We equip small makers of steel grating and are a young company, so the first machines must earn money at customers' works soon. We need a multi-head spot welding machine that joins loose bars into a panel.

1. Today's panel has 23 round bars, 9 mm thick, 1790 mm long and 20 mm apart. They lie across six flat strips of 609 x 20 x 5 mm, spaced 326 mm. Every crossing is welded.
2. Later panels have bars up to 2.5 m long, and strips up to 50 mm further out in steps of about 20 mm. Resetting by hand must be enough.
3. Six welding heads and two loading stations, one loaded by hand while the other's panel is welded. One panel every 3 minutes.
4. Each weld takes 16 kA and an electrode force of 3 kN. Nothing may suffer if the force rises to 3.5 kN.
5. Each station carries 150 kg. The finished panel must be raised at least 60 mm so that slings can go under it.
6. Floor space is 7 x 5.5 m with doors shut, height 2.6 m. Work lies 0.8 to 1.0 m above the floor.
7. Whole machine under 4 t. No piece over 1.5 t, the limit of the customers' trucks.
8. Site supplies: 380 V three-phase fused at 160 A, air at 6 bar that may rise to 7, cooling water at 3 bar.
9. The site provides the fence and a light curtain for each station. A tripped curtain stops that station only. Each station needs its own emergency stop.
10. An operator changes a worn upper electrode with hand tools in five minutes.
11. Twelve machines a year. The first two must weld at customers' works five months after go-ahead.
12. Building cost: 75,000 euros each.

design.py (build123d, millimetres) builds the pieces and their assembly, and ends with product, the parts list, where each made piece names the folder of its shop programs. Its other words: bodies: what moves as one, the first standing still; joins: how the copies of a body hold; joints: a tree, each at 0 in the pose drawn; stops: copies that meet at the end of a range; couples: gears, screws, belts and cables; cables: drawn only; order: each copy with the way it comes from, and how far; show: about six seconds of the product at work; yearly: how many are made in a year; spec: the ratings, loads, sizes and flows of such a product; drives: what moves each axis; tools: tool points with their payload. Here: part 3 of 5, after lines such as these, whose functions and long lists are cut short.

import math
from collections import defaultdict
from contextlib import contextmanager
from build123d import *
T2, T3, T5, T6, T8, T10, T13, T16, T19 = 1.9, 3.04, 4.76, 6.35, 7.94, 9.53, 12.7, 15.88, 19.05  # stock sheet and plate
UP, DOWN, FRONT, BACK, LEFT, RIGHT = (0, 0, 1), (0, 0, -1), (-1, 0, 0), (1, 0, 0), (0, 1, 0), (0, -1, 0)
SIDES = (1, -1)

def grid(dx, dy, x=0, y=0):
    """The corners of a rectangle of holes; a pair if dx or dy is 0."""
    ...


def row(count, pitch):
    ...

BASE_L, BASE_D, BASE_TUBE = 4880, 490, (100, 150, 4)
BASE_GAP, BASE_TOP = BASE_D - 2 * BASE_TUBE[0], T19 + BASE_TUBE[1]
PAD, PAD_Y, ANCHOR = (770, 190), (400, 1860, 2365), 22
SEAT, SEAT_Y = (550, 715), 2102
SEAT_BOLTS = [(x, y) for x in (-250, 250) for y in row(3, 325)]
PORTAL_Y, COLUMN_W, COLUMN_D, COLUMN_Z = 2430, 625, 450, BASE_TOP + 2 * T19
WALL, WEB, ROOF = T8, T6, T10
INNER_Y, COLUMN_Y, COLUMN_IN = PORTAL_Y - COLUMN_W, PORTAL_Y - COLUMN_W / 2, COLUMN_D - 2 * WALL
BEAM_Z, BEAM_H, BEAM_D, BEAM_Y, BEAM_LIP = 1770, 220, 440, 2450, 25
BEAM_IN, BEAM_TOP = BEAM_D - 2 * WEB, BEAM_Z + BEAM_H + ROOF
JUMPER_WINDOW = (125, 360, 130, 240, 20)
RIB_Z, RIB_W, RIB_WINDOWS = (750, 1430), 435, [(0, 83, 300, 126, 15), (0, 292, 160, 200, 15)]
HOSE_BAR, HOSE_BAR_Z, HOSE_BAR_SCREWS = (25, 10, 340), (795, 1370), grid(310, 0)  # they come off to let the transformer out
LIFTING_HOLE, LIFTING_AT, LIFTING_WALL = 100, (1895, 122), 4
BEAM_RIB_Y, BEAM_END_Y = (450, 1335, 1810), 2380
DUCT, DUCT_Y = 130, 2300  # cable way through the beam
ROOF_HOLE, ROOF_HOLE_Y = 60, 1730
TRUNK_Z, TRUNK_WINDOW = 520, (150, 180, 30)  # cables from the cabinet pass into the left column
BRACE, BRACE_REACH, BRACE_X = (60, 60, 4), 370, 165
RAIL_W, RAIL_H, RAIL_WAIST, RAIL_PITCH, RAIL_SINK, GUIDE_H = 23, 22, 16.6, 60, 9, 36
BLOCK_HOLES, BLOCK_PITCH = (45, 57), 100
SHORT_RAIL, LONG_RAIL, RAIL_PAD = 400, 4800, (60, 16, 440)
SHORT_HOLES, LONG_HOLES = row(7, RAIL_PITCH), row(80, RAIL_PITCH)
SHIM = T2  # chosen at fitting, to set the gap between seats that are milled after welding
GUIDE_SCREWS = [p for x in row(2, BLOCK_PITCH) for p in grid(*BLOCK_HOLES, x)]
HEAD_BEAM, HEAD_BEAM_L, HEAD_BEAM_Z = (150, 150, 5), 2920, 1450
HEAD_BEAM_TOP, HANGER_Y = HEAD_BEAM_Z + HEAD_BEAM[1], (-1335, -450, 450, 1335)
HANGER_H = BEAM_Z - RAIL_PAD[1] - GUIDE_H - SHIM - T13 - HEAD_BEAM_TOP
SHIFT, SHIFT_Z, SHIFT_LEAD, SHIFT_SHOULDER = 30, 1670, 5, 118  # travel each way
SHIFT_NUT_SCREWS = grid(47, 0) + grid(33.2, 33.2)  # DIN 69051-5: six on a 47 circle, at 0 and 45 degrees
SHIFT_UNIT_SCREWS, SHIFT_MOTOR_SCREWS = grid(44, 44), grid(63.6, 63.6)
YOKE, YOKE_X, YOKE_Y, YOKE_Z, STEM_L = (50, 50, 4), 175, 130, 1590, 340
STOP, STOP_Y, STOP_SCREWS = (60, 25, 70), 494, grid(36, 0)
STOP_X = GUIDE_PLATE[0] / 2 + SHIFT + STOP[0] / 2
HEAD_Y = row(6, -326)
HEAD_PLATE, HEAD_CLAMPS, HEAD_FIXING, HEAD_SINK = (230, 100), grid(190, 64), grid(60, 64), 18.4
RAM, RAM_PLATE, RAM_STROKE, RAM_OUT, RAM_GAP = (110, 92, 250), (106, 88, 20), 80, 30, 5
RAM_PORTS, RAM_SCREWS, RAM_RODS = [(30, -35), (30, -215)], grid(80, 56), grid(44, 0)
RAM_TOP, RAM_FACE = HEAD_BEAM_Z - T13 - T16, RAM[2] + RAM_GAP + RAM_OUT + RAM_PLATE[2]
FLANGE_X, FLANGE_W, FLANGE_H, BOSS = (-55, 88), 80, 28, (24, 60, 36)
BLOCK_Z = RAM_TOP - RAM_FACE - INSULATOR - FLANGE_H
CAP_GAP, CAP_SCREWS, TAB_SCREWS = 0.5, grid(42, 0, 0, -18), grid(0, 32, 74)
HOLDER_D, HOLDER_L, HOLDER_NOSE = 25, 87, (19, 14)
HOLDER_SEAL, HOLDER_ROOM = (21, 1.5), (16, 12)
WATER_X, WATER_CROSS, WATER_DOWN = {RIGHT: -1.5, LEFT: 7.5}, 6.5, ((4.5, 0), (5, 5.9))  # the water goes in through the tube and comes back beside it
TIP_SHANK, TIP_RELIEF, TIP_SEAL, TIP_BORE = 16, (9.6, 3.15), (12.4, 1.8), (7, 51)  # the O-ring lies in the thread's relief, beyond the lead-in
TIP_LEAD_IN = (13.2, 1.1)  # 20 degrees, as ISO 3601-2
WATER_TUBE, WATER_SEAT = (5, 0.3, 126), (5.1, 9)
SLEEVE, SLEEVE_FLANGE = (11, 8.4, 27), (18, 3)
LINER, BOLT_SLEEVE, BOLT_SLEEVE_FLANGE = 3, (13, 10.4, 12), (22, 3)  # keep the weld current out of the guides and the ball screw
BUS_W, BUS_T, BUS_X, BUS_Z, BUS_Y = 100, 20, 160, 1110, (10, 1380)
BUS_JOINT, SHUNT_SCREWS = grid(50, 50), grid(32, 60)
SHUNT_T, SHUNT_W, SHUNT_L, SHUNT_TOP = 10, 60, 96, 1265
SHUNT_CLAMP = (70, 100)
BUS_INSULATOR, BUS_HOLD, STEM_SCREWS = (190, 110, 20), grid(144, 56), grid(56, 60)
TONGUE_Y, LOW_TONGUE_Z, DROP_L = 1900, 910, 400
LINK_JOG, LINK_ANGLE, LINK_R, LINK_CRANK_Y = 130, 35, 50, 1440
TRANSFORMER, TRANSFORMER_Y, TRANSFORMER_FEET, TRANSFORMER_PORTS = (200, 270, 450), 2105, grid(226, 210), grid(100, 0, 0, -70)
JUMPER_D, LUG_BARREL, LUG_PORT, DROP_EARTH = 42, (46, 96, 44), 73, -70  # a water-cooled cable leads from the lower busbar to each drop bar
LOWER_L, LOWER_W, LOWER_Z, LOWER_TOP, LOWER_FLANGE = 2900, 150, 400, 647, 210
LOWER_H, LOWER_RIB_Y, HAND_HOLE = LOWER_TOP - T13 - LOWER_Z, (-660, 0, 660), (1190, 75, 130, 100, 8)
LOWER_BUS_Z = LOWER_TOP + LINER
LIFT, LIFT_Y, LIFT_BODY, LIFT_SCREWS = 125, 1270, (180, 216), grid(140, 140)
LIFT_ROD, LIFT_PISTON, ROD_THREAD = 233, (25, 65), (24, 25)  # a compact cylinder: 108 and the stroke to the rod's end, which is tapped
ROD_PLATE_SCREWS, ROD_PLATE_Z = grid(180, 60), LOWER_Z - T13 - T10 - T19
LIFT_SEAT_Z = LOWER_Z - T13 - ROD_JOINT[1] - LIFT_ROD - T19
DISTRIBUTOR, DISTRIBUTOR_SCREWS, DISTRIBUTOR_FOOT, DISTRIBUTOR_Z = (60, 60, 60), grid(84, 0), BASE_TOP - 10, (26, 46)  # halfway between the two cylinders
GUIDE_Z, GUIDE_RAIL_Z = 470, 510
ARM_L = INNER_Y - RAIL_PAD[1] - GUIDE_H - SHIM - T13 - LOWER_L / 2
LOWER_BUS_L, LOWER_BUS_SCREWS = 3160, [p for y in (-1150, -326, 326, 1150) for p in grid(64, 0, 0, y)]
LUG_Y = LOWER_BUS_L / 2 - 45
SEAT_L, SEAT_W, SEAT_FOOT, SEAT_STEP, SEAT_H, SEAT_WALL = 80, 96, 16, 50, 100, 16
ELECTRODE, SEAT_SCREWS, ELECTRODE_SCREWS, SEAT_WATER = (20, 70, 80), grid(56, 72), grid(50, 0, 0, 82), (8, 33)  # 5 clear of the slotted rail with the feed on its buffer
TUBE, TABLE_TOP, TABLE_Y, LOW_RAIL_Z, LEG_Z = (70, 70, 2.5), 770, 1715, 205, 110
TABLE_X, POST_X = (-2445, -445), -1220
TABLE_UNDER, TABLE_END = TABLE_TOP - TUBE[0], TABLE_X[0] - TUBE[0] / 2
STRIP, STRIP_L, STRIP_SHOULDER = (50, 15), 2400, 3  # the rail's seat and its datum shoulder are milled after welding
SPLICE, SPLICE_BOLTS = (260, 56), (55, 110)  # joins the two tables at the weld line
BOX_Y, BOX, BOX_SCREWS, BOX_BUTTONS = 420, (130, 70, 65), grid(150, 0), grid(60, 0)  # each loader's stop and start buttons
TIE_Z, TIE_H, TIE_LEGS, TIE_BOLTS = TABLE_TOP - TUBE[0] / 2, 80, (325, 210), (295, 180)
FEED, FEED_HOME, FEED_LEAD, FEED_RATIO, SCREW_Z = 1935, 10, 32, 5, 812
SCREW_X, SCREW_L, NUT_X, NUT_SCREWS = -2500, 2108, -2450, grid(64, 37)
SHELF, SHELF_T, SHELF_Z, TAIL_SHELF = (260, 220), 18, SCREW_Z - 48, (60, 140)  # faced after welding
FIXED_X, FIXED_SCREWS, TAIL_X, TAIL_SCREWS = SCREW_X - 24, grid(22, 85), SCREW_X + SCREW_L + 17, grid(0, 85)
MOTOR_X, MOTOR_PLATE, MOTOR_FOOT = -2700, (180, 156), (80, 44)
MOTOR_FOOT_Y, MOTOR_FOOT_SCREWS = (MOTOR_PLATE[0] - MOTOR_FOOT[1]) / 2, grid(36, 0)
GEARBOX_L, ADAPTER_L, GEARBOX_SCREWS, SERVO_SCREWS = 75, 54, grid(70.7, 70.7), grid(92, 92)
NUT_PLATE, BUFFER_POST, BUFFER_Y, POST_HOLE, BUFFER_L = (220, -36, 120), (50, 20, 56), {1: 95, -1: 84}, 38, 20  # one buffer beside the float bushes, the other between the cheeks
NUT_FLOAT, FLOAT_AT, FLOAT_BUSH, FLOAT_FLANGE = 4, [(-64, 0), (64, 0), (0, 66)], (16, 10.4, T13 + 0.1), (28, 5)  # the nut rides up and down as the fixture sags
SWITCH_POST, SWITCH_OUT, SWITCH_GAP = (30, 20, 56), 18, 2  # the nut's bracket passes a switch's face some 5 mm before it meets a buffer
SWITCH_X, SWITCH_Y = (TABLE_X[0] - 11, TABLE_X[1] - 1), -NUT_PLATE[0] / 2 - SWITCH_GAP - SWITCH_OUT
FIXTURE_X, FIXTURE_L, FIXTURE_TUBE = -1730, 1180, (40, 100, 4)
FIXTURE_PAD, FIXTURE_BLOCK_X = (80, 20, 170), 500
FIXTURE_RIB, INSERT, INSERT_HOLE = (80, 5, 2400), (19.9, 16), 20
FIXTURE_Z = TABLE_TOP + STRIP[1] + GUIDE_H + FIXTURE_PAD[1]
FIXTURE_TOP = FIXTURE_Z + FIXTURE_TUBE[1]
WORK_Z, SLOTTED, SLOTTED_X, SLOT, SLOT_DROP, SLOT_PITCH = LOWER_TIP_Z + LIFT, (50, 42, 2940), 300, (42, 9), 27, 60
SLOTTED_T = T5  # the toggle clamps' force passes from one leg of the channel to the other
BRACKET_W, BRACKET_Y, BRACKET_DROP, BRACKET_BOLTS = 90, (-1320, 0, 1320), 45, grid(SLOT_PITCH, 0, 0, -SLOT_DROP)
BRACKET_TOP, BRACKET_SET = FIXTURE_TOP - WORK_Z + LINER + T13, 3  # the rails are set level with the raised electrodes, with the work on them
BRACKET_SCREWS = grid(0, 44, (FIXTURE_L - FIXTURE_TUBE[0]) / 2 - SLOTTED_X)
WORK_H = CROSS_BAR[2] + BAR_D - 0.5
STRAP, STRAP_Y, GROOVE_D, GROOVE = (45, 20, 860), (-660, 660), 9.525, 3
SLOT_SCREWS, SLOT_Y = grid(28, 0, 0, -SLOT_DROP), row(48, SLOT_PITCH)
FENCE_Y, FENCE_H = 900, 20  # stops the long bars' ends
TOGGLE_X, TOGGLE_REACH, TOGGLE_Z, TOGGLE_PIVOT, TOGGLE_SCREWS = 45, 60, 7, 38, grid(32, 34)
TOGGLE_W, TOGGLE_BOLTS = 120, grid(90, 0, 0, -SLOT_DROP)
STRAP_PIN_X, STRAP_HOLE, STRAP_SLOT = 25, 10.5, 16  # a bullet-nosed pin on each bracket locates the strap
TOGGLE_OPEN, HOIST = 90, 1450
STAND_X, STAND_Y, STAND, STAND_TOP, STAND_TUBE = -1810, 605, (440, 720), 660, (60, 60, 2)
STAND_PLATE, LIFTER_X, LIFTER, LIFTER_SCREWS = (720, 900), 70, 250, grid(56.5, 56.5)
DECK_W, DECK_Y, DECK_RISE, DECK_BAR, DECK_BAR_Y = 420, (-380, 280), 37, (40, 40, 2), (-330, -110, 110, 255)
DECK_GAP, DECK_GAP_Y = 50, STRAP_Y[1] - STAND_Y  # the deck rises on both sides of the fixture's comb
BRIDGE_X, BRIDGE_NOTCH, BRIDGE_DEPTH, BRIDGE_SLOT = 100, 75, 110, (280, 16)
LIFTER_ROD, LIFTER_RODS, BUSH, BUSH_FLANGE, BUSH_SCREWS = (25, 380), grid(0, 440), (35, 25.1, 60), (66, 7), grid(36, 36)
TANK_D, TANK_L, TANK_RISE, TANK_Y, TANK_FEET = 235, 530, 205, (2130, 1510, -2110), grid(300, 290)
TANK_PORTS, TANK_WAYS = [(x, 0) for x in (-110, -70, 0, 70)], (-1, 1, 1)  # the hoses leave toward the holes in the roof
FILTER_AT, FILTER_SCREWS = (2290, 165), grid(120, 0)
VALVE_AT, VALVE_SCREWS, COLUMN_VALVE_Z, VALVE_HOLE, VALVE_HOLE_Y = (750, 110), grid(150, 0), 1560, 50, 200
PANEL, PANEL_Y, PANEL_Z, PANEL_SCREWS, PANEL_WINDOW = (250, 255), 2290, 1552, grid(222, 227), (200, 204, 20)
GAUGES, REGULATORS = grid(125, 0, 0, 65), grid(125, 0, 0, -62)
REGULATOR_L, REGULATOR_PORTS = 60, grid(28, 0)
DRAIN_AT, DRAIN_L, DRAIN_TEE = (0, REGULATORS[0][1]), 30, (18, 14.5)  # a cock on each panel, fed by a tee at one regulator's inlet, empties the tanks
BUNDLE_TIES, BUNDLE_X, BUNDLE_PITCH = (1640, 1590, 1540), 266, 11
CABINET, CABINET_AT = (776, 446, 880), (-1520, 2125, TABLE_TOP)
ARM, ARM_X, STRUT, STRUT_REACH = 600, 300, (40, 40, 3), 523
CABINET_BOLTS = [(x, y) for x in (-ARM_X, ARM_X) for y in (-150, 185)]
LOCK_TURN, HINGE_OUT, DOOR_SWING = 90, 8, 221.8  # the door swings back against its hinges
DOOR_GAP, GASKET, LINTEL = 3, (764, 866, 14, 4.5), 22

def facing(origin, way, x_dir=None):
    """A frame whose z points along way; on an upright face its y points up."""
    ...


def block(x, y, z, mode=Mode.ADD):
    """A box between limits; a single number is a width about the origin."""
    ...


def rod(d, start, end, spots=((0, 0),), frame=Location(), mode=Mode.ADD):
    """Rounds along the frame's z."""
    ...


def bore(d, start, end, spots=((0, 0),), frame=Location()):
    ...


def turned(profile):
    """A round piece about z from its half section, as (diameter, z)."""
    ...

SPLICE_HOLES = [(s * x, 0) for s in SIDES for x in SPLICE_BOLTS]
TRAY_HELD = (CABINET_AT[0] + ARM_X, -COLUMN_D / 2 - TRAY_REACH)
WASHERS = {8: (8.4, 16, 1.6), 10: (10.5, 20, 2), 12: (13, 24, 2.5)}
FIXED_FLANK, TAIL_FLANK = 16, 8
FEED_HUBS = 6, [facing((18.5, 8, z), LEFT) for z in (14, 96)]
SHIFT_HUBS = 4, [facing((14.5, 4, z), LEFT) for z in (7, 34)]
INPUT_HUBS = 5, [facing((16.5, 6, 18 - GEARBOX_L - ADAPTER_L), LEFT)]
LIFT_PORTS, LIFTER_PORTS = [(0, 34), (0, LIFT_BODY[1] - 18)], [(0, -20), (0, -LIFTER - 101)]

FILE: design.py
def make_lock_barrel():  # z = 0 bears on the inside of the door
    with BuildPart() as barrel:
        add(turned([(10.1, -10), (28, -10), (28, 0), (22, 0), (22, 10), (10.1, 10)]))
        block((-12, -9), (-7, -3), (-13, -10))  # the cam's two stops
        block((3, 7), (9, 12), (-13, -10))
    return barrel.part


def make_lock_cam():
    tongue = -DOOR_GAP - T2 - 0.3
    with BuildPart() as cam:
        add(turned([(0, -13), (10, -13), (10, 10.1), (18, 10.1), (18, 14), (0, 14)]))
        rod(17.8, -13.1, -10.1)
        block(18, (-22, 0), (-13.1, -10.1))
        block(18, (-22, -19), (-13.1, tongue))
        block(18, (-42, -19), (tongue - 3, tongue))
        block(8, 8, (14, 22))
    return cam.part


def make_hinge_pin_half():  # the flat lies toward -x and is welded to the cabinet
    with BuildPart() as half:
        rod(14, -40, 0)
        block((-HINGE_OUT - T2 - 1, 0), (-12, -1), (-40, 0))
        rod(8, 0, 28)
    return half.part


def make_hinge_eye_half():
    with BuildPart() as half:
        rod(14, 0, 40)
        block((-HINGE_OUT, 0), (1, 12), (1, 40))
        bore(8.1, 0, 30)
    return half.part


# The layout: where each copy lies, on which body, what it is welded to, and when it goes in
PLACES, BODIES, JOINS, ORDER = defaultdict(list), defaultdict(list, frame=[]), [], []
JOINTS, STOPS, COUPLES, DRIVES = [], [], [], []
NOW = {"frame": Location(), "body": "frame", "steps": ORDER}


def point(p, frame=Location()):
    return [round(v, 3) for v in (NOW["frame"] * frame * Pos(*p)).position]


def heading(way, frame=Location()):
    return [round(b - a, 4) for a, b in zip(point((0, 0, 0), frame), point(way, frame))]


def outward(frame):
    """The frame's z, as a way."""
    return tuple((frame * Pos(0, 0, 1)).position - frame.position)


@contextmanager
def on(body=None, frame=Location()):
    before = dict(NOW)
    NOW.update(body=body or NOW["body"], frame=NOW["frame"] * frame)
    yield
    NOW.update(before)


def step(names, way, travel, **words):
    move = {"path": [heading(leg) for leg in way]} if isinstance(way, list) else {"from": heading(way), "travel": travel}
    NOW["steps"].append({"put": list(names), **move, **words})


@contextmanager
def aside(name, way, travel=600, **words):
    """What is put inside is built on the bench first, and comes in as one."""
    outer, steps = NOW["steps"], []
    NOW["steps"] = steps
    yield
    NOW["steps"] = outer
    outer.append({"group": name, "steps": steps})
    step(["@" + name], way, travel, **words)


def copy(piece, place, body=None):
    PLACES[piece].append(NOW["frame"] * place)
    name = f"{piece}-{len(PLACES[piece])}"
    BODIES[body or NOW["body"]].append(name)
    return name


def put(piece, place, way=UP, weld=(), travel=300, body=None):
    """One copy, or several at one step; each is welded to all of weld."""
    names = [copy(piece, p, body) for p in (place if isinstance(place, list) else [place])]
    step(names, way, travel)
    JOINS.extend([name, other, "weld"] for name in names for other in weld)
    return names if isinstance(place, list) else names[0]


def unit(parts, place, way, travel=300, joined=(), how="press"):
    """The parts of one bought unit, each a name or (name, body), in one step; joined: pairs of them that come joined."""
    places = place if isinstance(place, list) else [place] * len(parts)
    names = [copy(p, at) if isinstance(p, str) else copy(p[0], at, p[1]) for p, at in zip(parts, places)]
    step(names, way, travel)
    JOINS.extend([names[a], names[b], how] for a, b in joined)
    return names


def fasten(piece, frame, spots=((0, 0),), z=0, way=None):
    """Screws, nuts, washers or fittings at spots of a face, put in along its z. Screws on what moves are set with thread locker, fittings with sealant."""
    length = int(piece.rpartition("x")[2]) if piece[-1].isdigit() and "x" in piece.split()[-1] else 20
    return put(piece, [frame * Pos(x, y, z) for x, y in spots], way or outward(frame), travel=length + 20)


def on_washers(piece, frame, spots, z=0, way=None):
    """Screws or nuts, each on a washer."""
    m = int(piece.split(" M")[1].partition("x")[0])
    fasten(f"Washer M{m}", frame, spots, z, way)
    fasten(piece, frame, spots, z + WASHERS[m][2], way)


def insulated(screw, frame, spots):
    """M10 screws, each on a washer and in a flanged sleeve."""
    put("Bolt sleeve", [frame * facing((x, y, 0), DOWN) for x, y in spots], outward(frame), travel=40)
    on_washers(screw, frame, spots, BOLT_SLEEVE_FLANGE[1])


def halves(spots):
    """The spots on each side of something that stands between them."""
    return [p for p in spots if p[0] < 0], [p for p in spots if p[0] > 0]


def tighten(piece, frame, hubs, body):
    """The screws of clamping hubs."""
    put(piece, [frame * seat for seat in hubs[1]], outward(frame * hubs[1][0]), travel=75, body=body)


def band(s, near, t):
    """The lower y of a wall of thickness t that lies beyond near, on side s."""
    return near if s > 0 else -near - t


def wall_x(x, t, y, z, s=1):
    """An upright plate from x to x + t, its own x along s times y."""
    return facing((x if s > 0 else x + t, y, z), (s, 0, 0))


def wall_y(y, t, x, z):
    """An upright plate from y to y + t, its own x along x."""
    return facing((x, y + t, z), RIGHT)


def half_turn(s):
    return Rot(0, 0, 0 if s > 0 else 180)


def joint(name, kind, parent, at, axis, span=None, **words):
    JOINTS.append({"name": name, "type": kind, "on": parent, "moves": words.pop("moves", name), "at": point(at), "axis": heading(axis), **({"range": list(span)} if span else {}), **words})


def stop(name, at, between):
    STOPS.append({"joint": name, "at": at, "between": list(between)})


def drive(name, by, rated, peak, speed):
    DRIVES.append({"joint": name, "by": list(by), "rated": rated, "peak": peak, "speed": speed, "brake": False})

def lay_base():
    pads = put("Floor pad", [Pos(0, s * y, 0) for s in SIDES for y in PAD_Y])
    middle = T19 + BASE_TUBE[1] / 2
    tubes = put("Base tube", [facing((s * (BASE_D - BASE_TUBE[0]) / 2, 0, middle), LEFT) for s in SIDES], weld=pads)
    put("Base tie", [facing((0, s * y, middle), BACK) for s in SIDES for y in PAD_Y[:2]], weld=tubes)
    for s in SIDES:
        put("Base end", half_turn(-s) * wall_y(band(-1, BASE_L / 2, T6), T6, 0, T19), (0, s, 0), tubes)
    put("Column seat", [Pos(0, s * SEAT_Y, BASE_TOP) * half_turn(s) for s in SIDES], weld=tubes)
    put("Cylinder seat", [Pos(0, s * LIFT_Y, LIFT_SEAT_Z) for s in SIDES], weld=tubes)
    put("Distributor seat", Pos(0, 0, DISTRIBUTOR_FOOT - T8), weld=tubes)


def lay_column(s):
    out, inward = (0, s, 0), (0, -s, 0)
    foot = put("Column foot", Pos(0, s * SEAT_Y, BASE_TOP + T19) * half_turn(s))
    inner = put("Column inner plate", wall_y(band(s, INNER_Y, WALL), WALL, 0, 0), weld=[foot])
    back = put("Column back", wall_x(COLUMN_IN / 2, WALL, s * COLUMN_Y, 0, s), BACK, [foot, inner])
    ribs = put("Column rib", [Pos(0, s * (INNER_Y + WALL), z - T10) * half_turn(s) for z in RIB_Z], FRONT, [inner, back], 500)
    front = put("Left column front" if s > 0 else "Right column front", wall_x(-COLUMN_D / 2, WALL, s * COLUMN_Y, 0, -1), FRONT, [foot, inner, *ribs])
    outer = put("Column outer plate", wall_y(band(s, PORTAL_Y - WALL, WALL), WALL, 0, 0), out, [foot, back, front])
    put("Rail pad", facing((0, s * (INNER_Y - RAIL_PAD[1] / 2), GUIDE_RAIL_Z), UP), inward, [inner])
    return inner, outer, front, back


def lay_portal():
    with aside("portal", UP):
        columns = {s: lay_column(s) for s in SIDES}
        floors, webs, roofs = {}, {}, []
        for s in SIDES:
            floors[s] = put("Beam floor", Pos(0, 0, BEAM_Z) * half_turn(s), weld=[*columns[s][:2], *floors.values()])
        for s in SIDES:
            rear = put("Rear beam web", wall_x(BEAM_IN / 2, WEB, 0, BEAM_Z, s), BACK, [floors[s], columns[s][3], *(w[0] for w in webs.values())])
            middle = BEAM_Z + (BEAM_H + T10) / 2
            ribs = put("Beam rib", [wall_y(s * y - T6 / 2, T6, 0, middle) for y in BEAM_RIB_Y], UP, [floors[s], rear])
            ribs.append(put("Beam end", wall_y(s * BEAM_END_Y - T6 / 2, T6, 0, middle), UP, [floors[s], rear]))
            ribs.append(put("Lifting sleeve", facing((-BEAM_IN / 2, s * LIFTING_AT[0], BEAM_Z + LIFTING_AT[1]), BACK), FRONT, [rear], 500))
            front = put("Left beam web" if s > 0 else "Right beam web", wall_x(-BEAM_D / 2, WEB, 0, BEAM_Z, s), FRONT, [floors[s], columns[s][2], *ribs, *(w[1] for w in webs.values())])
            webs[s] = rear, front
        for s in SIDES:
            roofs.append(put("Left beam roof" if s > 0 else "Right beam roof", Pos(0, 0, BEAM_Z + BEAM_H) * half_turn(s), weld=[*webs[s], *roofs]))
            inset = BRACE_REACH / 2 - BRACE[0] / 2 / math.sqrt(2)
            braces = [facing((d * BRACE_X, s * (INNER_Y - inset), BEAM_Z - inset), (0, -s / 2**0.5, 1 / 2**0.5), (0, -s, -1)) for d in SIDES]
            put("Knee brace", braces, (0, -s, -1), [columns[s][0], floors[s]], 150)
            put("Rail pad", [facing((0, y, BEAM_Z - RAIL_PAD[1] / 2), BACK) for y in HANGER_Y if y * s > 0], DOWN, [floors[s]])
        with aside("yoke", DOWN):  # its two pilots are bored in line before it is welded to the beam
            bar = put("Yoke bar", facing((YOKE_X, 0, YOKE_Z - YOKE[0] / 2), LEFT))
            posts = put("Yoke post", [Pos(YOKE_X, s * YOKE_Y, (BEAM_Z + YOKE_Z) / 2) for s in SIDES], weld=[bar])
            stem = put("Yoke stem", Pos(YOKE_X, 0, YOKE_Z - YOKE[0] - STEM_L / 2), DOWN, [bar])
            put("Stem plate", wall_x(YOKE_X + YOKE[0] / 2, T13, 0, BUS_Z), BACK, [stem])
            put("Shift bearing plate", wall_x(YOKE_X - YOKE[0] / 2 - T13, T13, 0, SHIFT_Z), FRONT, posts)
            put("Shift motor plate", wall_x(YOKE_X + YOKE[0] / 2, T13, 0, SHIFT_Z), BACK, posts)
        JOINS.extend([post, floors[s], "weld"] for s, post in zip(SIDES, posts))
    for s in SIDES:
        fasten("Bolt M16x35", Pos(0, s * SEAT_Y, COLUMN_Z), SEAT_BOLTS)


def lay_guards():
    places = [("Trunk trim", facing((-COLUMN_D / 2, DUCT_Y, TRUNK_Z), FRONT))]
    for s in SIDES:
        places += [("Roof grommet", Pos(0, s * ROOF_HOLE_Y, BEAM_TOP)),
                   ("Duct trim", facing((0, s * DUCT_Y, BEAM_Z), DOWN)),
                   ("Beam grommet", facing((BEAM_D / 2, s * (VALVE_AT[0] + VALVE_HOLE_Y), BEAM_Z + VALVE_AT[1]), BACK)),
                   ("Column grommet", facing((COLUMN_D / 2, s * (COLUMN_Y + VALVE_HOLE_Y), COLUMN_VALVE_Z), BACK)),
                   ("Trunk trim", facing((COLUMN_D / 2, s * DUCT_Y, TRUNK_Z), BACK)),
                   ("Jumper trim", facing((JUMPER_WINDOW[0], s * INNER_Y, JUMPER_WINDOW[1]), (0, -s, 0)))]
    for piece, frame in places:
        put(piece, frame, outward(frame), travel=30)


def lay_short_guide(frame, at, body):
    """A short rail with its two blocks, which slide on from the rail's end."""
    put("Short rail", frame, outward(frame), travel=100)
    fasten("Screw M6x25", frame, [(x, 0) for x in SHORT_HOLES], RAIL_H - RAIL_SINK)
    along = tuple((frame * Pos(1, 0, 0)).position - frame.position)
    for x in row(2, BLOCK_PITCH):
        put("Guide block", frame * Pos(at + x, 0, 0), along, travel=420, body=body)


def lay_lower_beam():
    put("Air distributor", Pos(0, 0, DISTRIBUTOR_FOOT), travel=100)
    fasten("Screw M6x12", Pos(0, 0, DISTRIBUTOR_FOOT), DISTRIBUTOR_SCREWS, 4, [(0, 0, 100), (-400, 0, 0)])
    for s in SIDES:
        seat = Pos(0, s * LIFT_Y, LIFT_SEAT_Z + T19) * half_turn(s)
        with aside("left lift" if s > 0 else "right lift", UP, 200):
            cylinder = unit(["Lift cylinder", ("Lift piston", "lower beam")], seat, UP)
            put("Lift elbow", [seat * facing((x, -LIFT_BODY[0] / 2, z), RIGHT, UP if z < 100 else (s, 0, 0)) for x, z in LIFT_PORTS], (0, -s, 0), travel=40)
        fasten("Screw M12x35", seat, LIFT_SCREWS, 20, [(0, 0, 300), (-500, 0, 0)])
        with on("lower beam"):
            put("Rod plate", Pos(0, s * LIFT_Y, ROD_PLATE_Z), travel=40)
            put("Rod joint", seat * Pos(0, 0, LIFT_ROD), travel=70)
            put("Rod spacer", Pos(0, s * LIFT_Y, ROD_PLATE_Z + T19), travel=40)
        lay_short_guide(facing((0, s * (INNER_Y - RAIL_PAD[1]), GUIDE_RAIL_Z), (0, -s, 0), UP), GUIDE_Z - GUIDE_RAIL_Z, "lower beam")
    joint("lower beam", "slide", "frame", (0, 0, LOWER_Z), UP, (0, LIFT))
    for at in (0, LIFT):
        stop("lower beam", at, cylinder)
    # Two cylinders of 160 bore, 12 kN each at 6 bar and 14 kN at 7, share one valve and its throttles, so they push alike; the drive names one of the pair
    drive("lower beam", cylinder, 24000, 28000, 100)
    plates = {s: facing((0, s * (LOWER_L / 2 + ARM_L + T13), GUIDE_Z), (0, -s, 0), UP) for s in SIDES}
    with on("lower beam"):
        with aside("lower beam", FRONT):
            flange = put("Lower flange", Pos(0, 0, LOWER_Z - T13))
            web = put("Lower web", wall_x(LOWER_W / 2 - T5, T5, 0, LOWER_Z), weld=[flange])
            ribs = put("Lower rib", [wall_y(y, T10, 0, LOWER_Z) for y in (*(band(s, LOWER_L / 2 - T10, T10) for s in SIDES), *(y - T10 / 2 for y in LOWER_RIB_Y))], weld=[flange, web])
            other = put("Lower web", wall_x(-LOWER_W / 2, T5, 0, LOWER_Z), FRONT, [flange, *ribs])
            put("Lower top plate", Pos(0, 0, LOWER_TOP - T13), weld=[web, other, *ribs[:2]])
            for s, rib in zip(SIDES, ribs):
                arm = put("Guide arm", wall_x(-T13 / 2, T13, s * LOWER_L / 2, GUIDE_Z, s), (0, s, 0), [rib])
                put("Guide plate", plates[s], (0, s, 0), [arm])
                put("Guide shim", plates[s] * Pos(0, 0, -SHIM), (0, s, 0))
        for s in SIDES:
            fasten("Screw M8x25", plates[s], GUIDE_SCREWS, T13)
            fasten("Screw M10x40", Pos(0, s * LIFT_Y, LOWER_Z), ROD_PLATE_SCREWS)
            put("Bus liner", Pos(0, s * LOWER_L / 4, LOWER_TOP) * half_turn(s), travel=100)
        put("Lower busbar", facing((0, 0, LOWER_BUS_Z + BUS_T / 2), LEFT))
        insulated("Screw M10x40", Pos(0, 0, LOWER_BUS_Z + BUS_T), LOWER_BUS_SCREWS)
        for s in SIDES:
            lug = facing((0, s * LUG_Y, LOWER_BUS_Z), DOWN, LEFT)
            put("Jumper lug", lug, BACK)
            on_washers("Screw M12x35", lug, grid(0, 40), 16)
            fasten("Elbow", lug * facing((0, LUG_PORT, LUG_BARREL[2]), UP, LEFT))
        for k, y in enumerate(HEAD_Y):
            with on(frame=Pos(0, y, LOWER_BUS_Z + BUS_T)):
                put("Lower holder", Pos(), travel=100)
                fasten("Screw M8x30", Pos(0, 0, SEAT_FOOT), SEAT_SCREWS)
                put("Lower electrode", Pos(), travel=100)
                side = facing((0, -ELECTRODE[0] / 2, 0), RIGHT)
                put("Electrode clamp", side, RIGHT, travel=60)
                fasten("Screw M8x45", side, ELECTRODE_SCREWS, T10)
                for end in SIDES:  # the water zigzags from holder to holder
                    fasten("Elbow", facing((end * SEAT_L / 2, *SEAT_WATER), (end, 0, 0), (0, end * (-1) ** k, 0)))


def lay_head_beam():
    rail_z, plate_z = BEAM_Z - RAIL_PAD[1], HEAD_BEAM_TOP + HANGER_H
    for y in HANGER_Y:
        lay_short_guide(facing((0, y, rail_z), DOWN), 0, "head beam")
    shoulder = facing((SHIFT_SHOULDER, 0, SHIFT_Z), FRONT)
    unit(["Shift bearing flange", ("Shift bearing ring", "shift screw")], shoulder, FRONT)
    fasten("Screw M6x25", shoulder, SHIFT_UNIT_SCREWS, SHIFT_SHOULDER - (YOKE_X - YOKE[0] / 2 - T13) + 15)
    nut = facing((-T19 / 2, 0, SHIFT_Z), BACK)
    with on("head beam"):
        with aside("head beam", FRONT):
            rail = put("Head rail", Pos(0, 0, HEAD_BEAM_Z - T13))
            beam = put("Head beam", facing((0, 0, HEAD_BEAM_Z + HEAD_BEAM[1] / 2), LEFT), weld=[rail])
            for s in SIDES:
                put("Head beam cap", facing((0, s * HEAD_BEAM_L / 2, HEAD_BEAM_Z + HEAD_BEAM[1] / 2), (0, s, 0)), (0, s, 0), [beam])
            for y in HANGER_Y:
                web = put("Hanger web", wall_y(y - T13 / 2, T13, 0, HEAD_BEAM_TOP), weld=[beam])
                gussets = put("Hanger gusset", [wall_x(-T10 / 2, T10, y + d * T13 / 2, HEAD_BEAM_TOP, d) for d in SIDES], weld=[beam, web])
                put("Guide plate", Pos(0, y, plate_z), weld=[web, *gussets])
                put("Guide shim", Pos(0, y, plate_z + T13))
            put("Shift nut plate", nut, weld=[beam])
        for y in HANGER_Y:
            for spots in halves(GUIDE_SCREWS):
                fasten("Screw M8x25", facing((0, y, plate_z), DOWN), spots)
    stops = []
    for spots in halves(grid(2 * STOP_X, 2 * STOP_Y)):
        stops += fasten("Shift stop", facing((0, 0, BEAM_Z), DOWN), spots)
        fasten("Screw M8x80", facing((0, 0, BEAM_Z), DOWN), [(x + u, y) for x, y in spots for u, _ in STOP_SCREWS], STOP[2])
    pair = [copy("Shift screw", shoulder, "shift screw"), copy("Shift nut", nut, "head beam")]
    step(pair, FRONT, 300)
    with on("head beam"):
        fasten("Screw M6x25", facing((-T19 / 2 - 10, 0, SHIFT_Z), FRONT), SHIFT_NUT_SCREWS)
    put("Shift lock nut", shoulder * Pos(0, 0, -41), BACK, travel=100, body="shift screw")
    hub = facing((SHIFT_SHOULDER + 44, 0, SHIFT_Z), BACK)
    clamp = put("Shift coupling", hub, BACK, travel=100, body="shift screw")
    face = YOKE_X + YOKE[0] / 2 + T13
    motor = unit(["Shift motor", ("Shift rotor", "shift screw")], facing((face, 0, SHIFT_Z), FRONT), BACK)
    fasten("Screw M5x25", facing((face + 12, 0, SHIFT_Z), BACK), SHIFT_MOTOR_SCREWS)
    tighten("Screw M4x12", hub, SHIFT_HUBS, "shift screw")
    JOINS.extend([[clamp, pair[0], "clamp"], [clamp, motor[1], "clamp"]])
    joint("shift", "slide", "frame", (0, 0, SHIFT_Z), BACK, (-SHIFT, SHIFT), moves="head beam")
    joint("shift screw", "hinge", "frame", (SHIFT_SHOULDER, 0, SHIFT_Z), BACK)
    COUPLES.append({"follows": "shift screw", "drive": "shift", "ratio": -360 / SHIFT_LEAD, "between": pair, "unit": True})
    stop("shift", -SHIFT, ["Guide plate-5", stops[0]])
    stop("shift", SHIFT, ["Guide plate-5", stops[2]])
    drive("shift", motor, 2700, 8000, 100)  # 2.4 and 7.2 N m on a lead of 5


def lay_weld_circuit():
    for s in SIDES:
        out, inward, case = (0, s, 0), (0, -s, 0), Pos(0, s * TRANSFORMER_Y, RIB_Z[0]) * half_turn(s)
        with aside("left transformer" if s > 0 else "right transformer", out, 700):  # slid onto its shelf from a lift table
            unit(["Transformer", "Transformer secondary"], case, UP, joined=[(0, 1)], how="glue")  # the secondary is cast in resin
            fasten("Wide union" if s > 0 else "Hose union", case, TRANSFORMER_PORTS, TRANSFORMER[2] + 25)
        on_washers("Screw M10x25", case, TRANSFORMER_FEET, 12, [(0, 0, 85), (0, s * 700, 0)])
        drop_z = LOW_TONGUE_Z + (BUS_W - DROP_L) / 2
        put("Drop bar", facing((BUS_T, s * TONGUE_Y, drop_z), UP, LEFT), [(0, 0, 240), (0, -s * 300, 0)])
        on_washers("Bolt M12x40", facing((-BUS_T / 2, s * TONGUE_Y, LOW_TONGUE_Z), FRONT), BUS_JOINT, way=[(-60, 0, 0), (0, -s * 400, 0)])
        lug = facing((1.5 * BUS_T, s * TONGUE_Y, drop_z + 45 - DROP_L / 2), BACK, RIGHT)
        with aside("left jumper" if s > 0 else "right jumper", out, 700):
            put("Jumper lug", lug)
            fasten("Elbow", lug * facing((0, LUG_PORT, LUG_BARREL[2]), UP, (-s, 0, 0)))
        on_washers("Screw M12x35", lug, grid(0, 40), 16)
        put("Bus link", facing((BUS_X - BUS_T / 2, s * LINK_CRANK_Y, BUS_Z), BACK, out), inward)
        on_washers("Bolt M12x40", facing((-BUS_T / 2, s * TONGUE_Y, BUS_Z), FRONT), BUS_JOINT, way=[(-60, 0, 0), (0, -s * 400, 0)])
        for z in HOSE_BAR_Z:  # each goes through the window upright, and is turned across it
            at = (0, s * (PORTAL_Y - WALL - HOSE_BAR[1] / 2), z)
            step([copy("Hose bar", facing(at, BACK, UP))], out, 100, turn={"at": point(at), "axis": LEFT, "angle": 90})
            fasten("Screw M6x16", facing((0, s * PORTAL_Y, z), out), HOSE_BAR_SCREWS)
    rear = facing((BUS_X + BUS_T, 0, BUS_Z), BACK)
    put("Bus insulator", rear, FRONT)
    fasten("Screw M8x30", rear, STEM_SCREWS, BUS_INSULATOR[2] + T13)
    for s in SIDES:
        put("Busbar", facing((BUS_X + BUS_T / 2, 0, BUS_Z), (0, s, 0), UP), DOWN, travel=150)
        on_washers("Bolt M12x40", facing((BUS_X - BUS_T, s * (BUS_Y[1] - BUS_W / 2), BUS_Z), FRONT), BUS_JOINT)
    on_washers("Screw M10x40", rear, BUS_HOLD, BUS_INSULATOR[2])


def lay_head(number, y):
    name, top, under = f"head {number}", Pos(0, 0, RAM_TOP), facing((0, 0, BLOCK_Z), DOWN)
    level = Pos(0, 0, BLOCK_Z)
    with on("head beam", Pos(0, y, 0)):
        with aside(name, FRONT):
            cylinder = unit(["Head cylinder", ("Head piston", name)], top, UP)
            put("Head plate", top)
            fasten("Countersunk screw M8x30", top, HEAD_FIXING, T16 - 0.24)
            put("Elbow", [top * facing((x, -RAM[1] / 2, z), RIGHT) for x, z in RAM_PORTS], RIGHT, travel=40)
            with on(name):
                put("Head insulator", level * Pos(0, 0, FLANGE_H), DOWN)
                with aside(f"electrode {number}", DOWN):
                    copper = put("Electrode block", level)
                    JOINS.append([put("Water tube", level * facing((0, 0, WATER_SEAT[1]), DOWN), DOWN), copper, "solder"])
                    for way, x in WATER_X.items():
                        fasten("Elbow", level * facing((x, way[1] * FLANGE_W / 2, FLANGE_H / 2), way, UP))
                put("Insulating sleeve", [level * Pos(x, v, 0) for x, v in RAM_SCREWS], DOWN, travel=60)
                on_washers("Screw M8x50", under, RAM_SCREWS, SLEEVE_FLANGE[1])
                put("Holder seal", level * Pos(0, 0, -HOLDER_SEAL[1] / 2), DOWN)
                holder = put("Electrode holder", level, DOWN)
                cap = put("Electrode cap", level, DOWN)
                fasten("Screw M6x35", level * facing((-BOSS[0] - CAP_GAP, 0, 0), FRONT), CAP_SCREWS)
                JOINS.append([cap, holder, "clamp"])
                with aside(f"tip {number}", DOWN, 60):  # the ring is stretched over the thread into its relief, and goes in with the tip
                    put("Electrode tip", level * Pos(0, 0, -HOLDER_L), DOWN, travel=60)
                    put("Tip seal", level * Pos(0, 0, TIP_LEAD_IN[1] + TIP_SEAL[1] / 2 - HOLDER_L), travel=30)
        for spots in halves(HEAD_CLAMPS):
            on_washers("Screw M10x30", Pos(0, 0, HEAD_BEAM_Z), spots)
        with on(name):
            put("Shunt heel", level, DOWN, travel=110)
            fasten("Screw M8x25", under, TAB_SCREWS, SHUNT_T, [(0, 0, -70), (300, 0, 0)])
        with on("frame"):
            rear = facing((BUS_X + BUS_T + SHUNT_T, 0, BUS_Z), BACK)
            put("Shunt nut plate", facing((BUS_X, 0, BUS_Z), FRONT), DOWN, travel=150)
            put("Shunt foot", rear * Pos(0, 0, -SHUNT_T), BACK)
            with aside(f"shunt clamp {number}", BACK, 300):
                put("Shunt clamp", rear, BACK)
                for end in SIDES:
                    fasten("Elbow", rear * facing((end * SHUNT_CLAMP[0] / 2, 0, BUS_T / 2), (end, 0, 0), LEFT))
            fasten("Screw M8x60", rear, SHUNT_SCREWS, BUS_T)
        joint(name, "slide", "head beam", (0, 0, BLOCK_Z), DOWN, (-RAM_OUT, RAM_STROKE - RAM_OUT))
    for at in (-RAM_OUT, RAM_STROKE - RAM_OUT):
        stop(name, at, cylinder)
    drive(name, cylinder, 3000, 3500, 200)  # 80 bore, at 6 and 7 bar


def lay_feet(spots):
    """Lock nuts and levelling feet, screwed into the foot plates from below."""
    put("Nut M16", [facing((x, y, LEG_Z - T16), DOWN) for x, y in spots], DOWN, travel=40)
    put("Levelling foot", [Pos(x, y, 0) for x, y in spots], DOWN, travel=100)


def lay_table(end):
    top, rows, half = TABLE_TOP - TUBE[0] / 2, (-TABLE_Y, 0, TABLE_Y), TUBE[0] / 2
    with aside(f"{end} table", FRONT, 2600):
        sides = put("Side tube", [facing((TABLE_END / 2, s * TABLE_Y, top), BACK) for s in SIDES])
        cross = put("Top cross tube", [facing((x, 0, top), LEFT) for x in TABLE_X], weld=sides)
        spine = put("Long tube", facing((sum(TABLE_X) / 2, 0, top), BACK), weld=cross)
        for s, side in zip(SIDES, sides):
            put("Short cross tube", facing((POST_X, s * TABLE_Y / 2, top), LEFT), weld=[side, spine])
            bolts = grid(0, 40, -COLUMN_D / 2 - TIE_BOLTS[0], TIE_Z) + [(-x, TIE_Z) for x in SPLICE_BOLTS]
            put("Crush sleeve", [facing((x, s * (TABLE_Y - half), z), (0, s, 0)) for x, z in bolts], (0, s, 0), [side], 100)
        legs, lows, posts = {}, {}, {}
        for y, above in zip(rows, (sides[1], spine, sides[0])):
            put_on = [[above] if y else [c] for c in cross]
            legs[y] = [put("Leg", Pos(x, y, (TABLE_UNDER + LEG_Z) / 2), DOWN, w) for x, w in zip(TABLE_X, put_on)]
            posts[y] = put("Table post", Pos(POST_X, y, (TABLE_UNDER + LOW_RAIL_Z + half) / 2), DOWN, [above])
            lows[y] = put("Long tube", facing((sum(TABLE_X) / 2, y, LOW_RAIL_Z), BACK), DOWN, [*legs[y], posts[y]])
        for y in (-TABLE_Y, TABLE_Y):
            for k, x in enumerate(TABLE_X):
                put("Short cross tube", facing((x, y / 2, LOW_RAIL_Z), LEFT), DOWN, [legs[y][k], legs[0][k]])
            put("Short cross tube", facing((POST_X, y / 2, LOW_RAIL_Z), LEFT), DOWN, [lows[y], lows[0]])
        for y in rows:
            for x, leg in zip(TABLE_X, legs[y]):
                put("Foot plate", Pos(x, y, LEG_Z - T16), DOWN, [leg])
        for s, side in zip(SIDES, sides):
            put("Tube cap", facing((TABLE_END, s * TABLE_Y, top), FRONT), FRONT, [side])
            put("Rail strip", facing((-STRIP_L / 2, s * TABLE_Y, TABLE_TOP + STRIP[1] / 2), (s, 0, 0)), weld=[side])
        shelf = put("Drive shelf", Pos(TABLE_END - SHELF[0] / 2, 0, SHELF_Z - SHELF_T), FRONT, cross[:1])
        put("Shelf gusset", wall_y(-T13 / 2, T13, TABLE_END, SHELF_Z - SHELF_T), FRONT, [shelf, legs[0][0]])
        put("Tail shelf", Pos(TABLE_X[1] + half + TAIL_SHELF[0] / 2, 0, SHELF_Z - SHELF_T), BACK, cross[1:])
        for (x, z, way), under in zip(BUFFERS, (shelf, cross[1])):
            put("Buffer post", Pos(x - way * BUFFER_POST[0] / 2, BUFFER_Y[way], z + BUFFER_POST[2] / 2) * half_turn(way), weld=[under])
        for x, under in zip(SWITCH_X, cross):
            put("Switch post", Pos(x, SWITCH_Y - SWITCH_POST[1] / 2, TABLE_TOP + SWITCH_POST[2] / 2), weld=[under])
        put("Box plate", facing((TABLE_END, BOX_Y, top), FRONT), FRONT, cross[:1])
        if end == "front":
            wall, inset = TABLE_Y + half, STRUT_REACH / 2 - STRUT[0] / 2 / math.sqrt(2)
            for x in (CABINET_AT[0] - ARM_X, CABINET_AT[0] + ARM_X):
                arm = put("Cabinet arm", facing((x, wall + ARM / 2, top), LEFT), LEFT, sides[:1])
                put("Crush sleeve", [Pos(x, CABINET_AT[1] + y, TABLE_UNDER) for _, y in CABINET_BOLTS[:2]], weld=[arm], travel=100)
                put("Cabinet strut", facing((x, wall + inset, TABLE_UNDER - inset), (0, 1 / 2**0.5, 1 / 2**0.5), (0, 1, -1)), (0, 1, -1), [arm, lows[TABLE_Y]])
            put("Tray hanger", facing((TRAY_HELD[0], wall + ARM, 0), LEFT), LEFT, [arm])
        lay_feet([(x, y) for x in TABLE_X for y in rows])
    for s in SIDES:
        tie = facing((-COLUMN_D / 2, s * (TABLE_Y + half), TIE_Z), (0, s, 0), BACK)
        with aside(f"{end} tie {s}", (-1, s, 0), 100):
            put("Tie gusset", tie * wall_y(-T10 / 2, T10, -T10, T10), (-1, s, 0), [put("Table tie", tie)])
        on_washers("Screw M8x20", tie * facing((-T10, 0, TIE_BOLTS[1]), FRONT), grid(40, 0))
        fasten("Screw M10x90", tie, grid(0, 40, -TIE_BOLTS[0]), T10)
        fasten("Nut M10", tie * facing((0, 0, -TUBE[0]), DOWN), grid(0, 40, -TIE_BOLTS[0]))
    box = facing((TABLE_END - T8, BOX_Y, top), FRONT)
    put("Button box", box, FRONT)
    fasten("Screw M5x10", box, BOX_SCREWS, 4)
    for piece, at in zip(("Start button", "Stop button"), BOX_BUTTONS):
        put(piece, box * Pos(*at, BOX[2]), FRONT, travel=80)


BUFFERS = [(NUT_X - FEED_HOME - BUFFER_L, SHELF_Z, 1), (NUT_X + T13 + T19 + FEED + BUFFER_L, TABLE_TOP, -1)]  # x of the post's face, its foot, the way it looks


def lay_lifter(name, y):
    legs_at, half, top = grid(*STAND), STAND_TUBE[0] / 2, Pos(LIFTER_X, 0, STAND_TOP)
    with on(frame=Pos(STAND_X, y, 0)):
        with aside(name, UP, 900):
            legs = put("Stand leg", [Pos(u, v, (STAND_TOP + LEG_Z) / 2) for u, v in legs_at])
            for z, way in ((LOW_RAIL_Z, DOWN), (STAND_TOP - half, UP)):
                tubes = [put("Stand long tube", facing((s * STAND[0] / 2, 0, z), LEFT), way, pair) for s, pair in zip((-1, 1), (legs[:2], legs[2:]))]
                tubes += [put("Stand short tube", facing((0, s * STAND[1] / 2, z), BACK), way, pair) for s, pair in zip((-1, 1), (legs[::2], legs[1::2]))]
            put("Stand plate", Pos(0, 0, STAND_TOP), weld=tubes)
            for (u, v), leg in zip(legs_at, legs):
                put("Foot plate", Pos(u, v, LEG_Z - T16), DOWN, [leg])
            lay_feet(legs_at)
            with aside(f"{name} cylinder", DOWN):
                cylinder = unit(["Lifter cylinder", ("Lifter piston", name)], top, UP)
                put("Lifter elbow", [top * facing((37.5, v, z), BACK, DOWN if z < -50 else LEFT) for v, z in LIFTER_PORTS], BACK, travel=40)
            fasten("Screw M8x20", top, LIFTER_SCREWS, T5)
            put("Guide bush", [top * Pos(u, v, T5) for u, v in LIFTER_RODS], travel=100)
            fasten("Screw M5x12", top, [(u + a, v + b) for u, v in LIFTER_RODS for a, b in BUSH_SCREWS], T5 + BUSH_FLANGE[1])
            deck = top * Pos(0, 0, DECK_RISE) * half_turn(y)
            with on(name):
                with aside(f"{name} deck", UP):
                    plates = [put("Lifter deck", deck), put("Deck wing", deck)]
                    put("Deck bridge", [deck * wall_x(d * BRIDGE_X - T6 / 2, T6, DECK_GAP_Y, 0) for d in SIDES], DOWN, plates)
                    for v in DECK_BAR_Y:
                        put("Deck bar", deck * facing((0, v, T5 + DECK_BAR[1] / 2), BACK), weld=[plates[v > DECK_GAP_Y]])
                    put("Guide rod", [deck * Pos(u, v, 0) for u, v in LIFTER_RODS], DOWN)
                    fasten("Screw M10x20", deck, LIFTER_RODS, T5)
                fasten("Rod nut", deck, z=T5)
        joint(name, "slide", "frame", (LIFTER_X, 0, STAND_TOP), UP, (0, LIFTER))
    for at in (0, LIFTER):
        stop(name, at, cylinder)
    drive(name, cylinder, 1870, 2180, 150)  # 63 bore, at 6 and 7 bar


def lay_rail_bolts(frames, screw, t, spots):
    """Two bolts through each bracket's leg and the rail's slots, with their nuts inside the rail."""
    for frame in frames:
        fasten(screw, frame * facing((t, 0, 0), BACK), spots)
        inside = frame * facing((-SLOTTED_T, 0, 0), FRONT)
        on_washers("Nut M8", inside, spots, way=[tuple(18 * v for v in outward(inside)), (0, 0, -40)])


def on_rail(frame, at, screw, t):
    """Two screws through a piece of thickness t and a rail's slots, into a nut plate inside the rail."""
    put("Slot nut", frame * Pos(at, -SLOT_DROP, -SLOTTED_T - T5), DOWN, travel=40)
    fasten(screw, frame * Pos(at, 0, t), SLOT_SCREWS)


def lay_tooling(end):
    """What places the loose parts: a nest for each end of each strip, a comb under each strap, and a fence for the long bars' ends."""
    for d in SIDES:
        for y in HEAD_Y:
            nest = facing((FIXTURE_X + d * SLOTTED_X, y, WORK_Z), (d, 0, 0))
            put("Strip nest", nest, travel=100)
            on_rail(nest, d * (min(SLOT_Y, key=lambda slot: abs(slot - y)) - y), "Screw M6x20", T10)
    for piece, y in [("Lower comb", y) for y in STRAP_Y] + [("End fence", FENCE_Y)]:
        feet = [facing((FIXTURE_X + d * (SLOTTED_X - SLOTTED[0]), y, WORK_Z), (-d, 0, 0)) for d in SIDES]
        with aside(f"{end} {piece.lower()} {y}", UP, 100):
            put("Comb foot", feet, DOWN, [put(piece, wall_y(y - T10 / 2, T10, FIXTURE_X, WORK_Z))])
        for foot in feet:
            on_rail(foot, 0, "Screw M6x20", T6)


CLAMP_SIDE = {y: math.copysign(1, y) for y in STRAP_Y}  # each toggle clamp stands outside its strap, clear of the second strip's nests

def lay_fixture(end):
    name, middle = f"{end} fixture", FIXTURE_Z + FIXTURE_TUBE[1] / 2
    blocks = grid(2 * FIXTURE_BLOCK_X, 2 * TABLE_Y, FIXTURE_X)
    with on(name):
        for x, y in blocks[::-1]:
            put("Guide block", Pos(x, y, TABLE_TOP + STRIP[1]), FRONT, travel=1300)
        with aside(name, UP):
            longs = [put("Fixture long tube", facing((FIXTURE_X + d * (FIXTURE_L - FIXTURE_TUBE[0]) / 2, 0, middle), (0, -d, 0))) for d in SIDES]
            for s in SIDES:
                short = put("Fixture end tube", facing((FIXTURE_X, s * TABLE_Y, middle), (s, 0, 0)), weld=longs)
                put("Fixture pad", [facing((x, y, FIXTURE_Z - FIXTURE_PAD[1] / 2), BACK) for x, y in blocks if y * s > 0], DOWN, [short])
            for d, long in zip(SIDES, longs):
                put("Tapped insert", [facing((FIXTURE_X + d * (SLOTTED_X + x), at + y, FIXTURE_TOP), DOWN) for at in BRACKET_Y for x, y in BRACKET_SCREWS], weld=[long], travel=40)
            put("Fixture rib", facing((FIXTURE_X + (FIXTURE_RIB[0] - FIXTURE_L) / 2 + FIXTURE_TUBE[0], 0, FIXTURE_Z + 12), LEFT), BACK, longs[1:])
            back = put("Nut back plate", wall_x(FIXTURE_X - FIXTURE_L / 2 - T10, T10, 0, middle), FRONT, longs[1:])
            cheeks = put("Nut cheek", [wall_y(band(s, NUT_PLATE[0] / 2 - T10, T10), T10, NUT_X + T13 + T19, SCREW_Z) for s in SIDES], FRONT, [back])
            nut_plate = put("Nut plate", wall_x(NUT_X + T13, T19, 0, SCREW_Z), FRONT, cheeks)
            face = wall_x(NUT_X, T13, 0, SCREW_Z, -1)
            carrier = put("Nut carrier", face, FRONT)
            put("Float bush", [face * facing((x, y, FLOAT_BUSH[2]), DOWN) for x, y in FLOAT_AT], FRONT, travel=40)
            fasten("Screw M10x35", face, FLOAT_AT, FLOAT_BUSH[2] + FLOAT_FLANGE[1])
            for d in SIDES:
                edge = [Pos(FIXTURE_X + d * SLOTTED_X, y, WORK_Z) * half_turn(d) for y in BRACKET_Y]
                put("Bracket liner", [frame * Pos(BRACKET_SCREWS[0][0], 0, BRACKET_TOP - T13 - LINER) for frame in edge])
                put("Rail bracket", edge)
                for frame in edge:
                    insulated("Screw M10x35", frame * Pos(0, 0, BRACKET_TOP), BRACKET_SCREWS)
                put("Slotted rail", Pos(FIXTURE_X + d * (SLOTTED_X - SLOTTED[0] / 2), 0, WORK_Z))
                shelves = [Pos(FIXTURE_X + d * SLOTTED_X, y + CLAMP_SIDE[y] * TOGGLE_REACH / 2, WORK_Z) * half_turn(d) for y in STRAP_Y]
                put("Toggle bracket", shelves)
                lay_rail_bolts(edge, "Screw M8x30", T13, BRACKET_BOLTS)
                lay_rail_bolts(shelves, "Screw M8x25", T6, TOGGLE_BOLTS)
                fasten("Strap pin", Pos(FIXTURE_X + d * (SLOTTED_X + STRAP_PIN_X), 0, WORK_Z + TOGGLE_Z), [(0, y) for y in STRAP_Y])
            lay_tooling(end)
        for x, y in blocks:
            fasten("Screw M8x40", Pos(x, y, FIXTURE_Z), grid(*BLOCK_HOLES))
    return carrier, nut_plate


def lay_feed(end, strikers, buffers):
    name, screw, rotor = f"{end} feed", f"{end} screw", f"{end} rotor"

    def axis(x, way=BACK):
        return facing((x, 0, SCREW_Z), way)

    for at, *pair in zip((-FEED_HOME, FEED), strikers, buffers):
        stop(name, at, pair)
    unit(["Floating bearing block", ("Floating bearing ring", screw)], axis(TAIL_X), UP, 100)
    fasten("Screw M10x70", Pos(TAIL_X, 0, SCREW_Z + TAIL_FLANK), TAIL_SCREWS)
    pair = [copy("Feed screw", axis(SCREW_X), screw), copy("Feed nut", axis(NUT_X), f"{end} fixture")]
    step(pair, FRONT, SCREW_L + 300)
    with on(f"{end} fixture"):
        fasten("Screw M8x25", axis(NUT_X - 15, FRONT), NUT_SCREWS)
    unit(["Fixed bearing block", ("Fixed bearing ring", screw)], axis(FIXED_X), FRONT)
    fasten("Screw M10x80", Pos(FIXED_X, 0, SCREW_Z + FIXED_FLANK), FIXED_SCREWS)
    put("Feed lock nut", axis(FIXED_X - 24, FRONT), FRONT, travel=100, body=screw)
    clamp = put("Feed coupling", axis(SCREW_X - 70, FRONT), FRONT, travel=100, body=screw)
    feet = [Pos(MOTOR_X + MOTOR_FOOT[0] / 2, s * MOTOR_FOOT_Y, SHELF_Z) * half_turn(s) for s in SIDES]
    face = MOTOR_X - T16
    with aside(f"{end} drive", FRONT):
        upright = put("Motor plate", axis(face))
        for s, place in zip(SIDES, feet):
            foot = put("Motor foot", place, BACK, [upright])
            put("Motor cheek", wall_y(band(s, MOTOR_PLATE[0] / 2 - T6, T6), T6, MOTOR_X, SHELF_Z + T13), BACK, [upright, foot])
        gears = unit(["Gearbox housing", "Gearbox adapter", ("Gearbox output", screw), ("Gearbox input", rotor)], axis(face), FRONT, joined=[(0, 1)])
        fasten("Screw M8x30", axis(MOTOR_X), GEARBOX_SCREWS)
        motor = unit(["Feed motor", ("Feed rotor", rotor)], axis(face - GEARBOX_L - ADAPTER_L), FRONT)
        fasten("Screw M8x25", axis(face - GEARBOX_L - ADAPTER_L - 12, FRONT), SERVO_SCREWS)
        tighten("Screw M5x20", axis(face), INPUT_HUBS, rotor)
    tighten("Screw M6x20", axis(SCREW_X - 70, FRONT), FEED_HUBS, screw)
    for place in feet:
        fasten("Screw M10x30", place, [(x, -5) for x, _ in MOTOR_FOOT_SCREWS], T13)
    JOINS.extend([[clamp, pair[0], "clamp"], [clamp, gears[2], "clamp"], [gears[3], motor[1], "clamp"]])
    joint(name, "slide", "frame", (FIXTURE_X, 0, SCREW_Z), BACK, (-FEED_HOME, FEED), moves=f"{end} fixture")
    joint(screw, "hinge", "frame", (FIXED_X, 0, SCREW_Z), BACK)
    joint(rotor, "hinge", "frame", (face - GEARBOX_L - ADAPTER_L, 0, SCREW_Z), BACK)
    COUPLES.append({"follows": screw, "drive": name, "ratio": -360 / FEED_LEAD, "between": pair, "unit": True})
    COUPLES.append({"follows": rotor, "drive": screw, "ratio": FEED_RATIO, "between": gears[:1:-1], "unit": True})
    drive(name, motor, 4000, 12000, 300)  # 4.8 and 14.3 N m through 5:1 on a lead of 32


def lay_work(end):
    fixture, work, clamps = f"{end} fixture", f"{end} panel", []
    with on(work):
        panel = put("Work panel", Pos(FIXTURE_X, 0, WORK_Z))
        for y in STRAP_Y:
            place = Pos(FIXTURE_X, y, WORK_Z + WORK_H - GROOVE) * Rot(180, 0, 0)
            with aside(f"{end} strap {y}", UP, 300):
                strap = put("Comb strap", place)
                JOINS.extend([[put("Strap rubber", place, DOWN), strap, "glue"], [strap, panel, "rests"]])
    with on(fixture):
        for y in STRAP_Y:
            for d in SIDES:
                side = CLAMP_SIDE[y]
                name, seat = f"clamp {len(PLACES['Toggle base']) + 1}", (FIXTURE_X + d * (SLOTTED_X + TOGGLE_X), y + side * TOGGLE_REACH, WORK_Z + TOGGLE_Z)
                base, arm, _ = unit(["Toggle base", ("Toggle arm", name), ("Toggle grip", name)], Pos(*seat) * half_turn(side), UP, joined=[(1, 2)])
                fasten("Screw M5x10", Pos(*seat), TOGGLE_SCREWS, 4)
                joint(name, "hinge", fixture, (*seat[:2], seat[2] + TOGGLE_PIVOT), (-side, 0, 0), (0, TOGGLE_OPEN), holds_by=[base, arm])
                for at in (0, TOGGLE_OPEN):
                    stop(name, at, [arm, base])
                clamps.append(name)
    joint(work, "slide", fixture, (FIXTURE_X, 0, WORK_Z), UP, (0, HOIST), loose=True, after=dict.fromkeys(clamps, TOGGLE_OPEN))


def lay_stations():
    stations = {"front": Location(), "rear": Rot(0, 0, 180)}
    for end, turn in stations.items():
        with on(frame=turn):
            lay_table(end)
            for s in SIDES:
                lay_lifter(f"{end} {'left' if (s > 0) == (end == 'front') else 'right'} lifter", s * STAND_Y)
            for x in SWITCH_X:
                fasten("Limit switch", facing((x, SWITCH_Y, TABLE_TOP + POST_HOLE), LEFT))
    for s in SIDES:  # the tables are levelled on their feet until the seats and shoulders line up, and then spliced
        splice = facing((0, s * (TABLE_Y - TUBE[0] / 2), TIE_Z), (0, -s, 0))
        put("Table splice", splice, [(0, -s * 40, 0), (0, 0, 150)])
        fasten("Screw M10x90", splice, SPLICE_HOLES, T10, [(0, -s * 92, 0), (0, 0, 150)])
        fasten("Nut M10", splice * facing((0, 0, -TUBE[0]), DOWN), SPLICE_HOLES, way=[(0, s * 12, 0), (0, 0, 100)])
        seat = Pos(0, s * TABLE_Y, TABLE_TOP + STRIP[1])
        put("Long rail", seat, FRONT, travel=LONG_RAIL + 200)
        fasten("Screw M6x25", seat, [(x, 0) for x in LONG_HOLES], RAIL_H - RAIL_SINK)
    for end, turn in stations.items():
        with on(frame=turn):
            buffers = [fasten("Buffer", facing((x, BUFFER_Y[way], z + POST_HOLE), (way, 0, 0)))[0] for x, z, way in BUFFERS]
            lay_feed(end, lay_fixture(end), buffers)
            lay_work(end)


def valve_bank(s, on_beam):
    """The middle of a bank's foot."""
    return (BEAM_D / 2, s * VALVE_AT[0], BEAM_Z + VALVE_AT[1]) if on_beam else (COLUMN_D / 2, s * COLUMN_Y, COLUMN_VALVE_Z)


def lay_air():
    for y, way, wide in zip(TANK_Y, TANK_WAYS, ((1, 3), (), (1,))):
        seat = Pos(0, y, BEAM_TOP)
        with aside(f"tank {y}", UP):
            put("Air tank", seat)
            ports = [seat * facing((x, 0, TANK_RISE - TANK_D / 2 - 10), DOWN, (0, way, 0)) for x, _ in TANK_PORTS]
            put("Safety valve", ports[0], DOWN, travel=40)
            for k, port in enumerate(ports[1:], 1):
                put("Tank elbow" if k in wide else "Elbow", port, DOWN, travel=40)
        fasten("Screw M10x16", seat, TANK_FEET, 6)
    wall = facing((-BEAM_D / 2, FILTER_AT[0], BEAM_Z + FILTER_AT[1]), FRONT)
    unit(["Filter unit", "Air cock", *["Filter cap"] * 3], [wall, wall, *(wall * Pos(x, 0, 0) for x in row(3, 100))], FRONT, joined=[(0, k) for k in range(1, 5)])
    fasten("Screw M6x10", wall, FILTER_SCREWS, 4)
    for s in SIDES:
        for piece, at in (("Valve bank", valve_bank(s, True)), ("Valve bank" if s > 0 else "Lifter bank", valve_bank(s, False))):
            put(piece, facing(at, BACK), BACK)
            fasten("Screw M6x16", facing(at, BACK), VALVE_SCREWS, 8)
        wall = facing((-COLUMN_D / 2, s * PANEL_Y, PANEL_Z), FRONT)
        with aside("left panel" if s > 0 else "right panel", FRONT):
            put("Gauge panel", wall)
            for x, y in GAUGES:
                unit(["Gauge", "Gauge dial"], wall * Pos(x, y, T3), FRONT, 60, [(0, 1)])
            put("Gauge nut", [wall * Pos(x, y, -8) for x, y in GAUGES], BACK, travel=60)
            put("Regulator", [wall * Pos(x, y, 0) for x, y in REGULATORS], BACK, travel=100)
            first, second = (wall * facing((x, y, -REGULATOR_L), DOWN) for x, y in REGULATORS)
            fasten("Hose union", first, REGULATOR_PORTS[:1])
            fasten("Drain tee", first, REGULATOR_PORTS[1:])
            fasten("Hose union", second, REGULATOR_PORTS)
            put("Drain cock", wall * Pos(*DRAIN_AT, 0), BACK, travel=100)
            put("Panel nut", wall * Pos(*DRAIN_AT, T3), FRONT, travel=60)
            put("Regulator nut", [wall * Pos(x, y, T3) for x, y in REGULATORS], FRONT, travel=100)
        fasten("Screw M6x12", wall, PANEL_SCREWS, T3)
        ORDER.append({"put": [copy("Cable tie", Pos(BUNDLE_X - 1.5, s * VALVE_AT[0], z)) for z in BUNDLE_TIES], "in_place": "tied"})


def lay_unions(ports, wide):
    """A union in each circuit's port; wide is the circuit that takes the larger hose."""
    put("Hose union", [port for k, port in enumerate(ports) if k != wide], outward(ports[0]), travel=40)
    if wide is not None:
        fasten("Wide union", ports[wide])
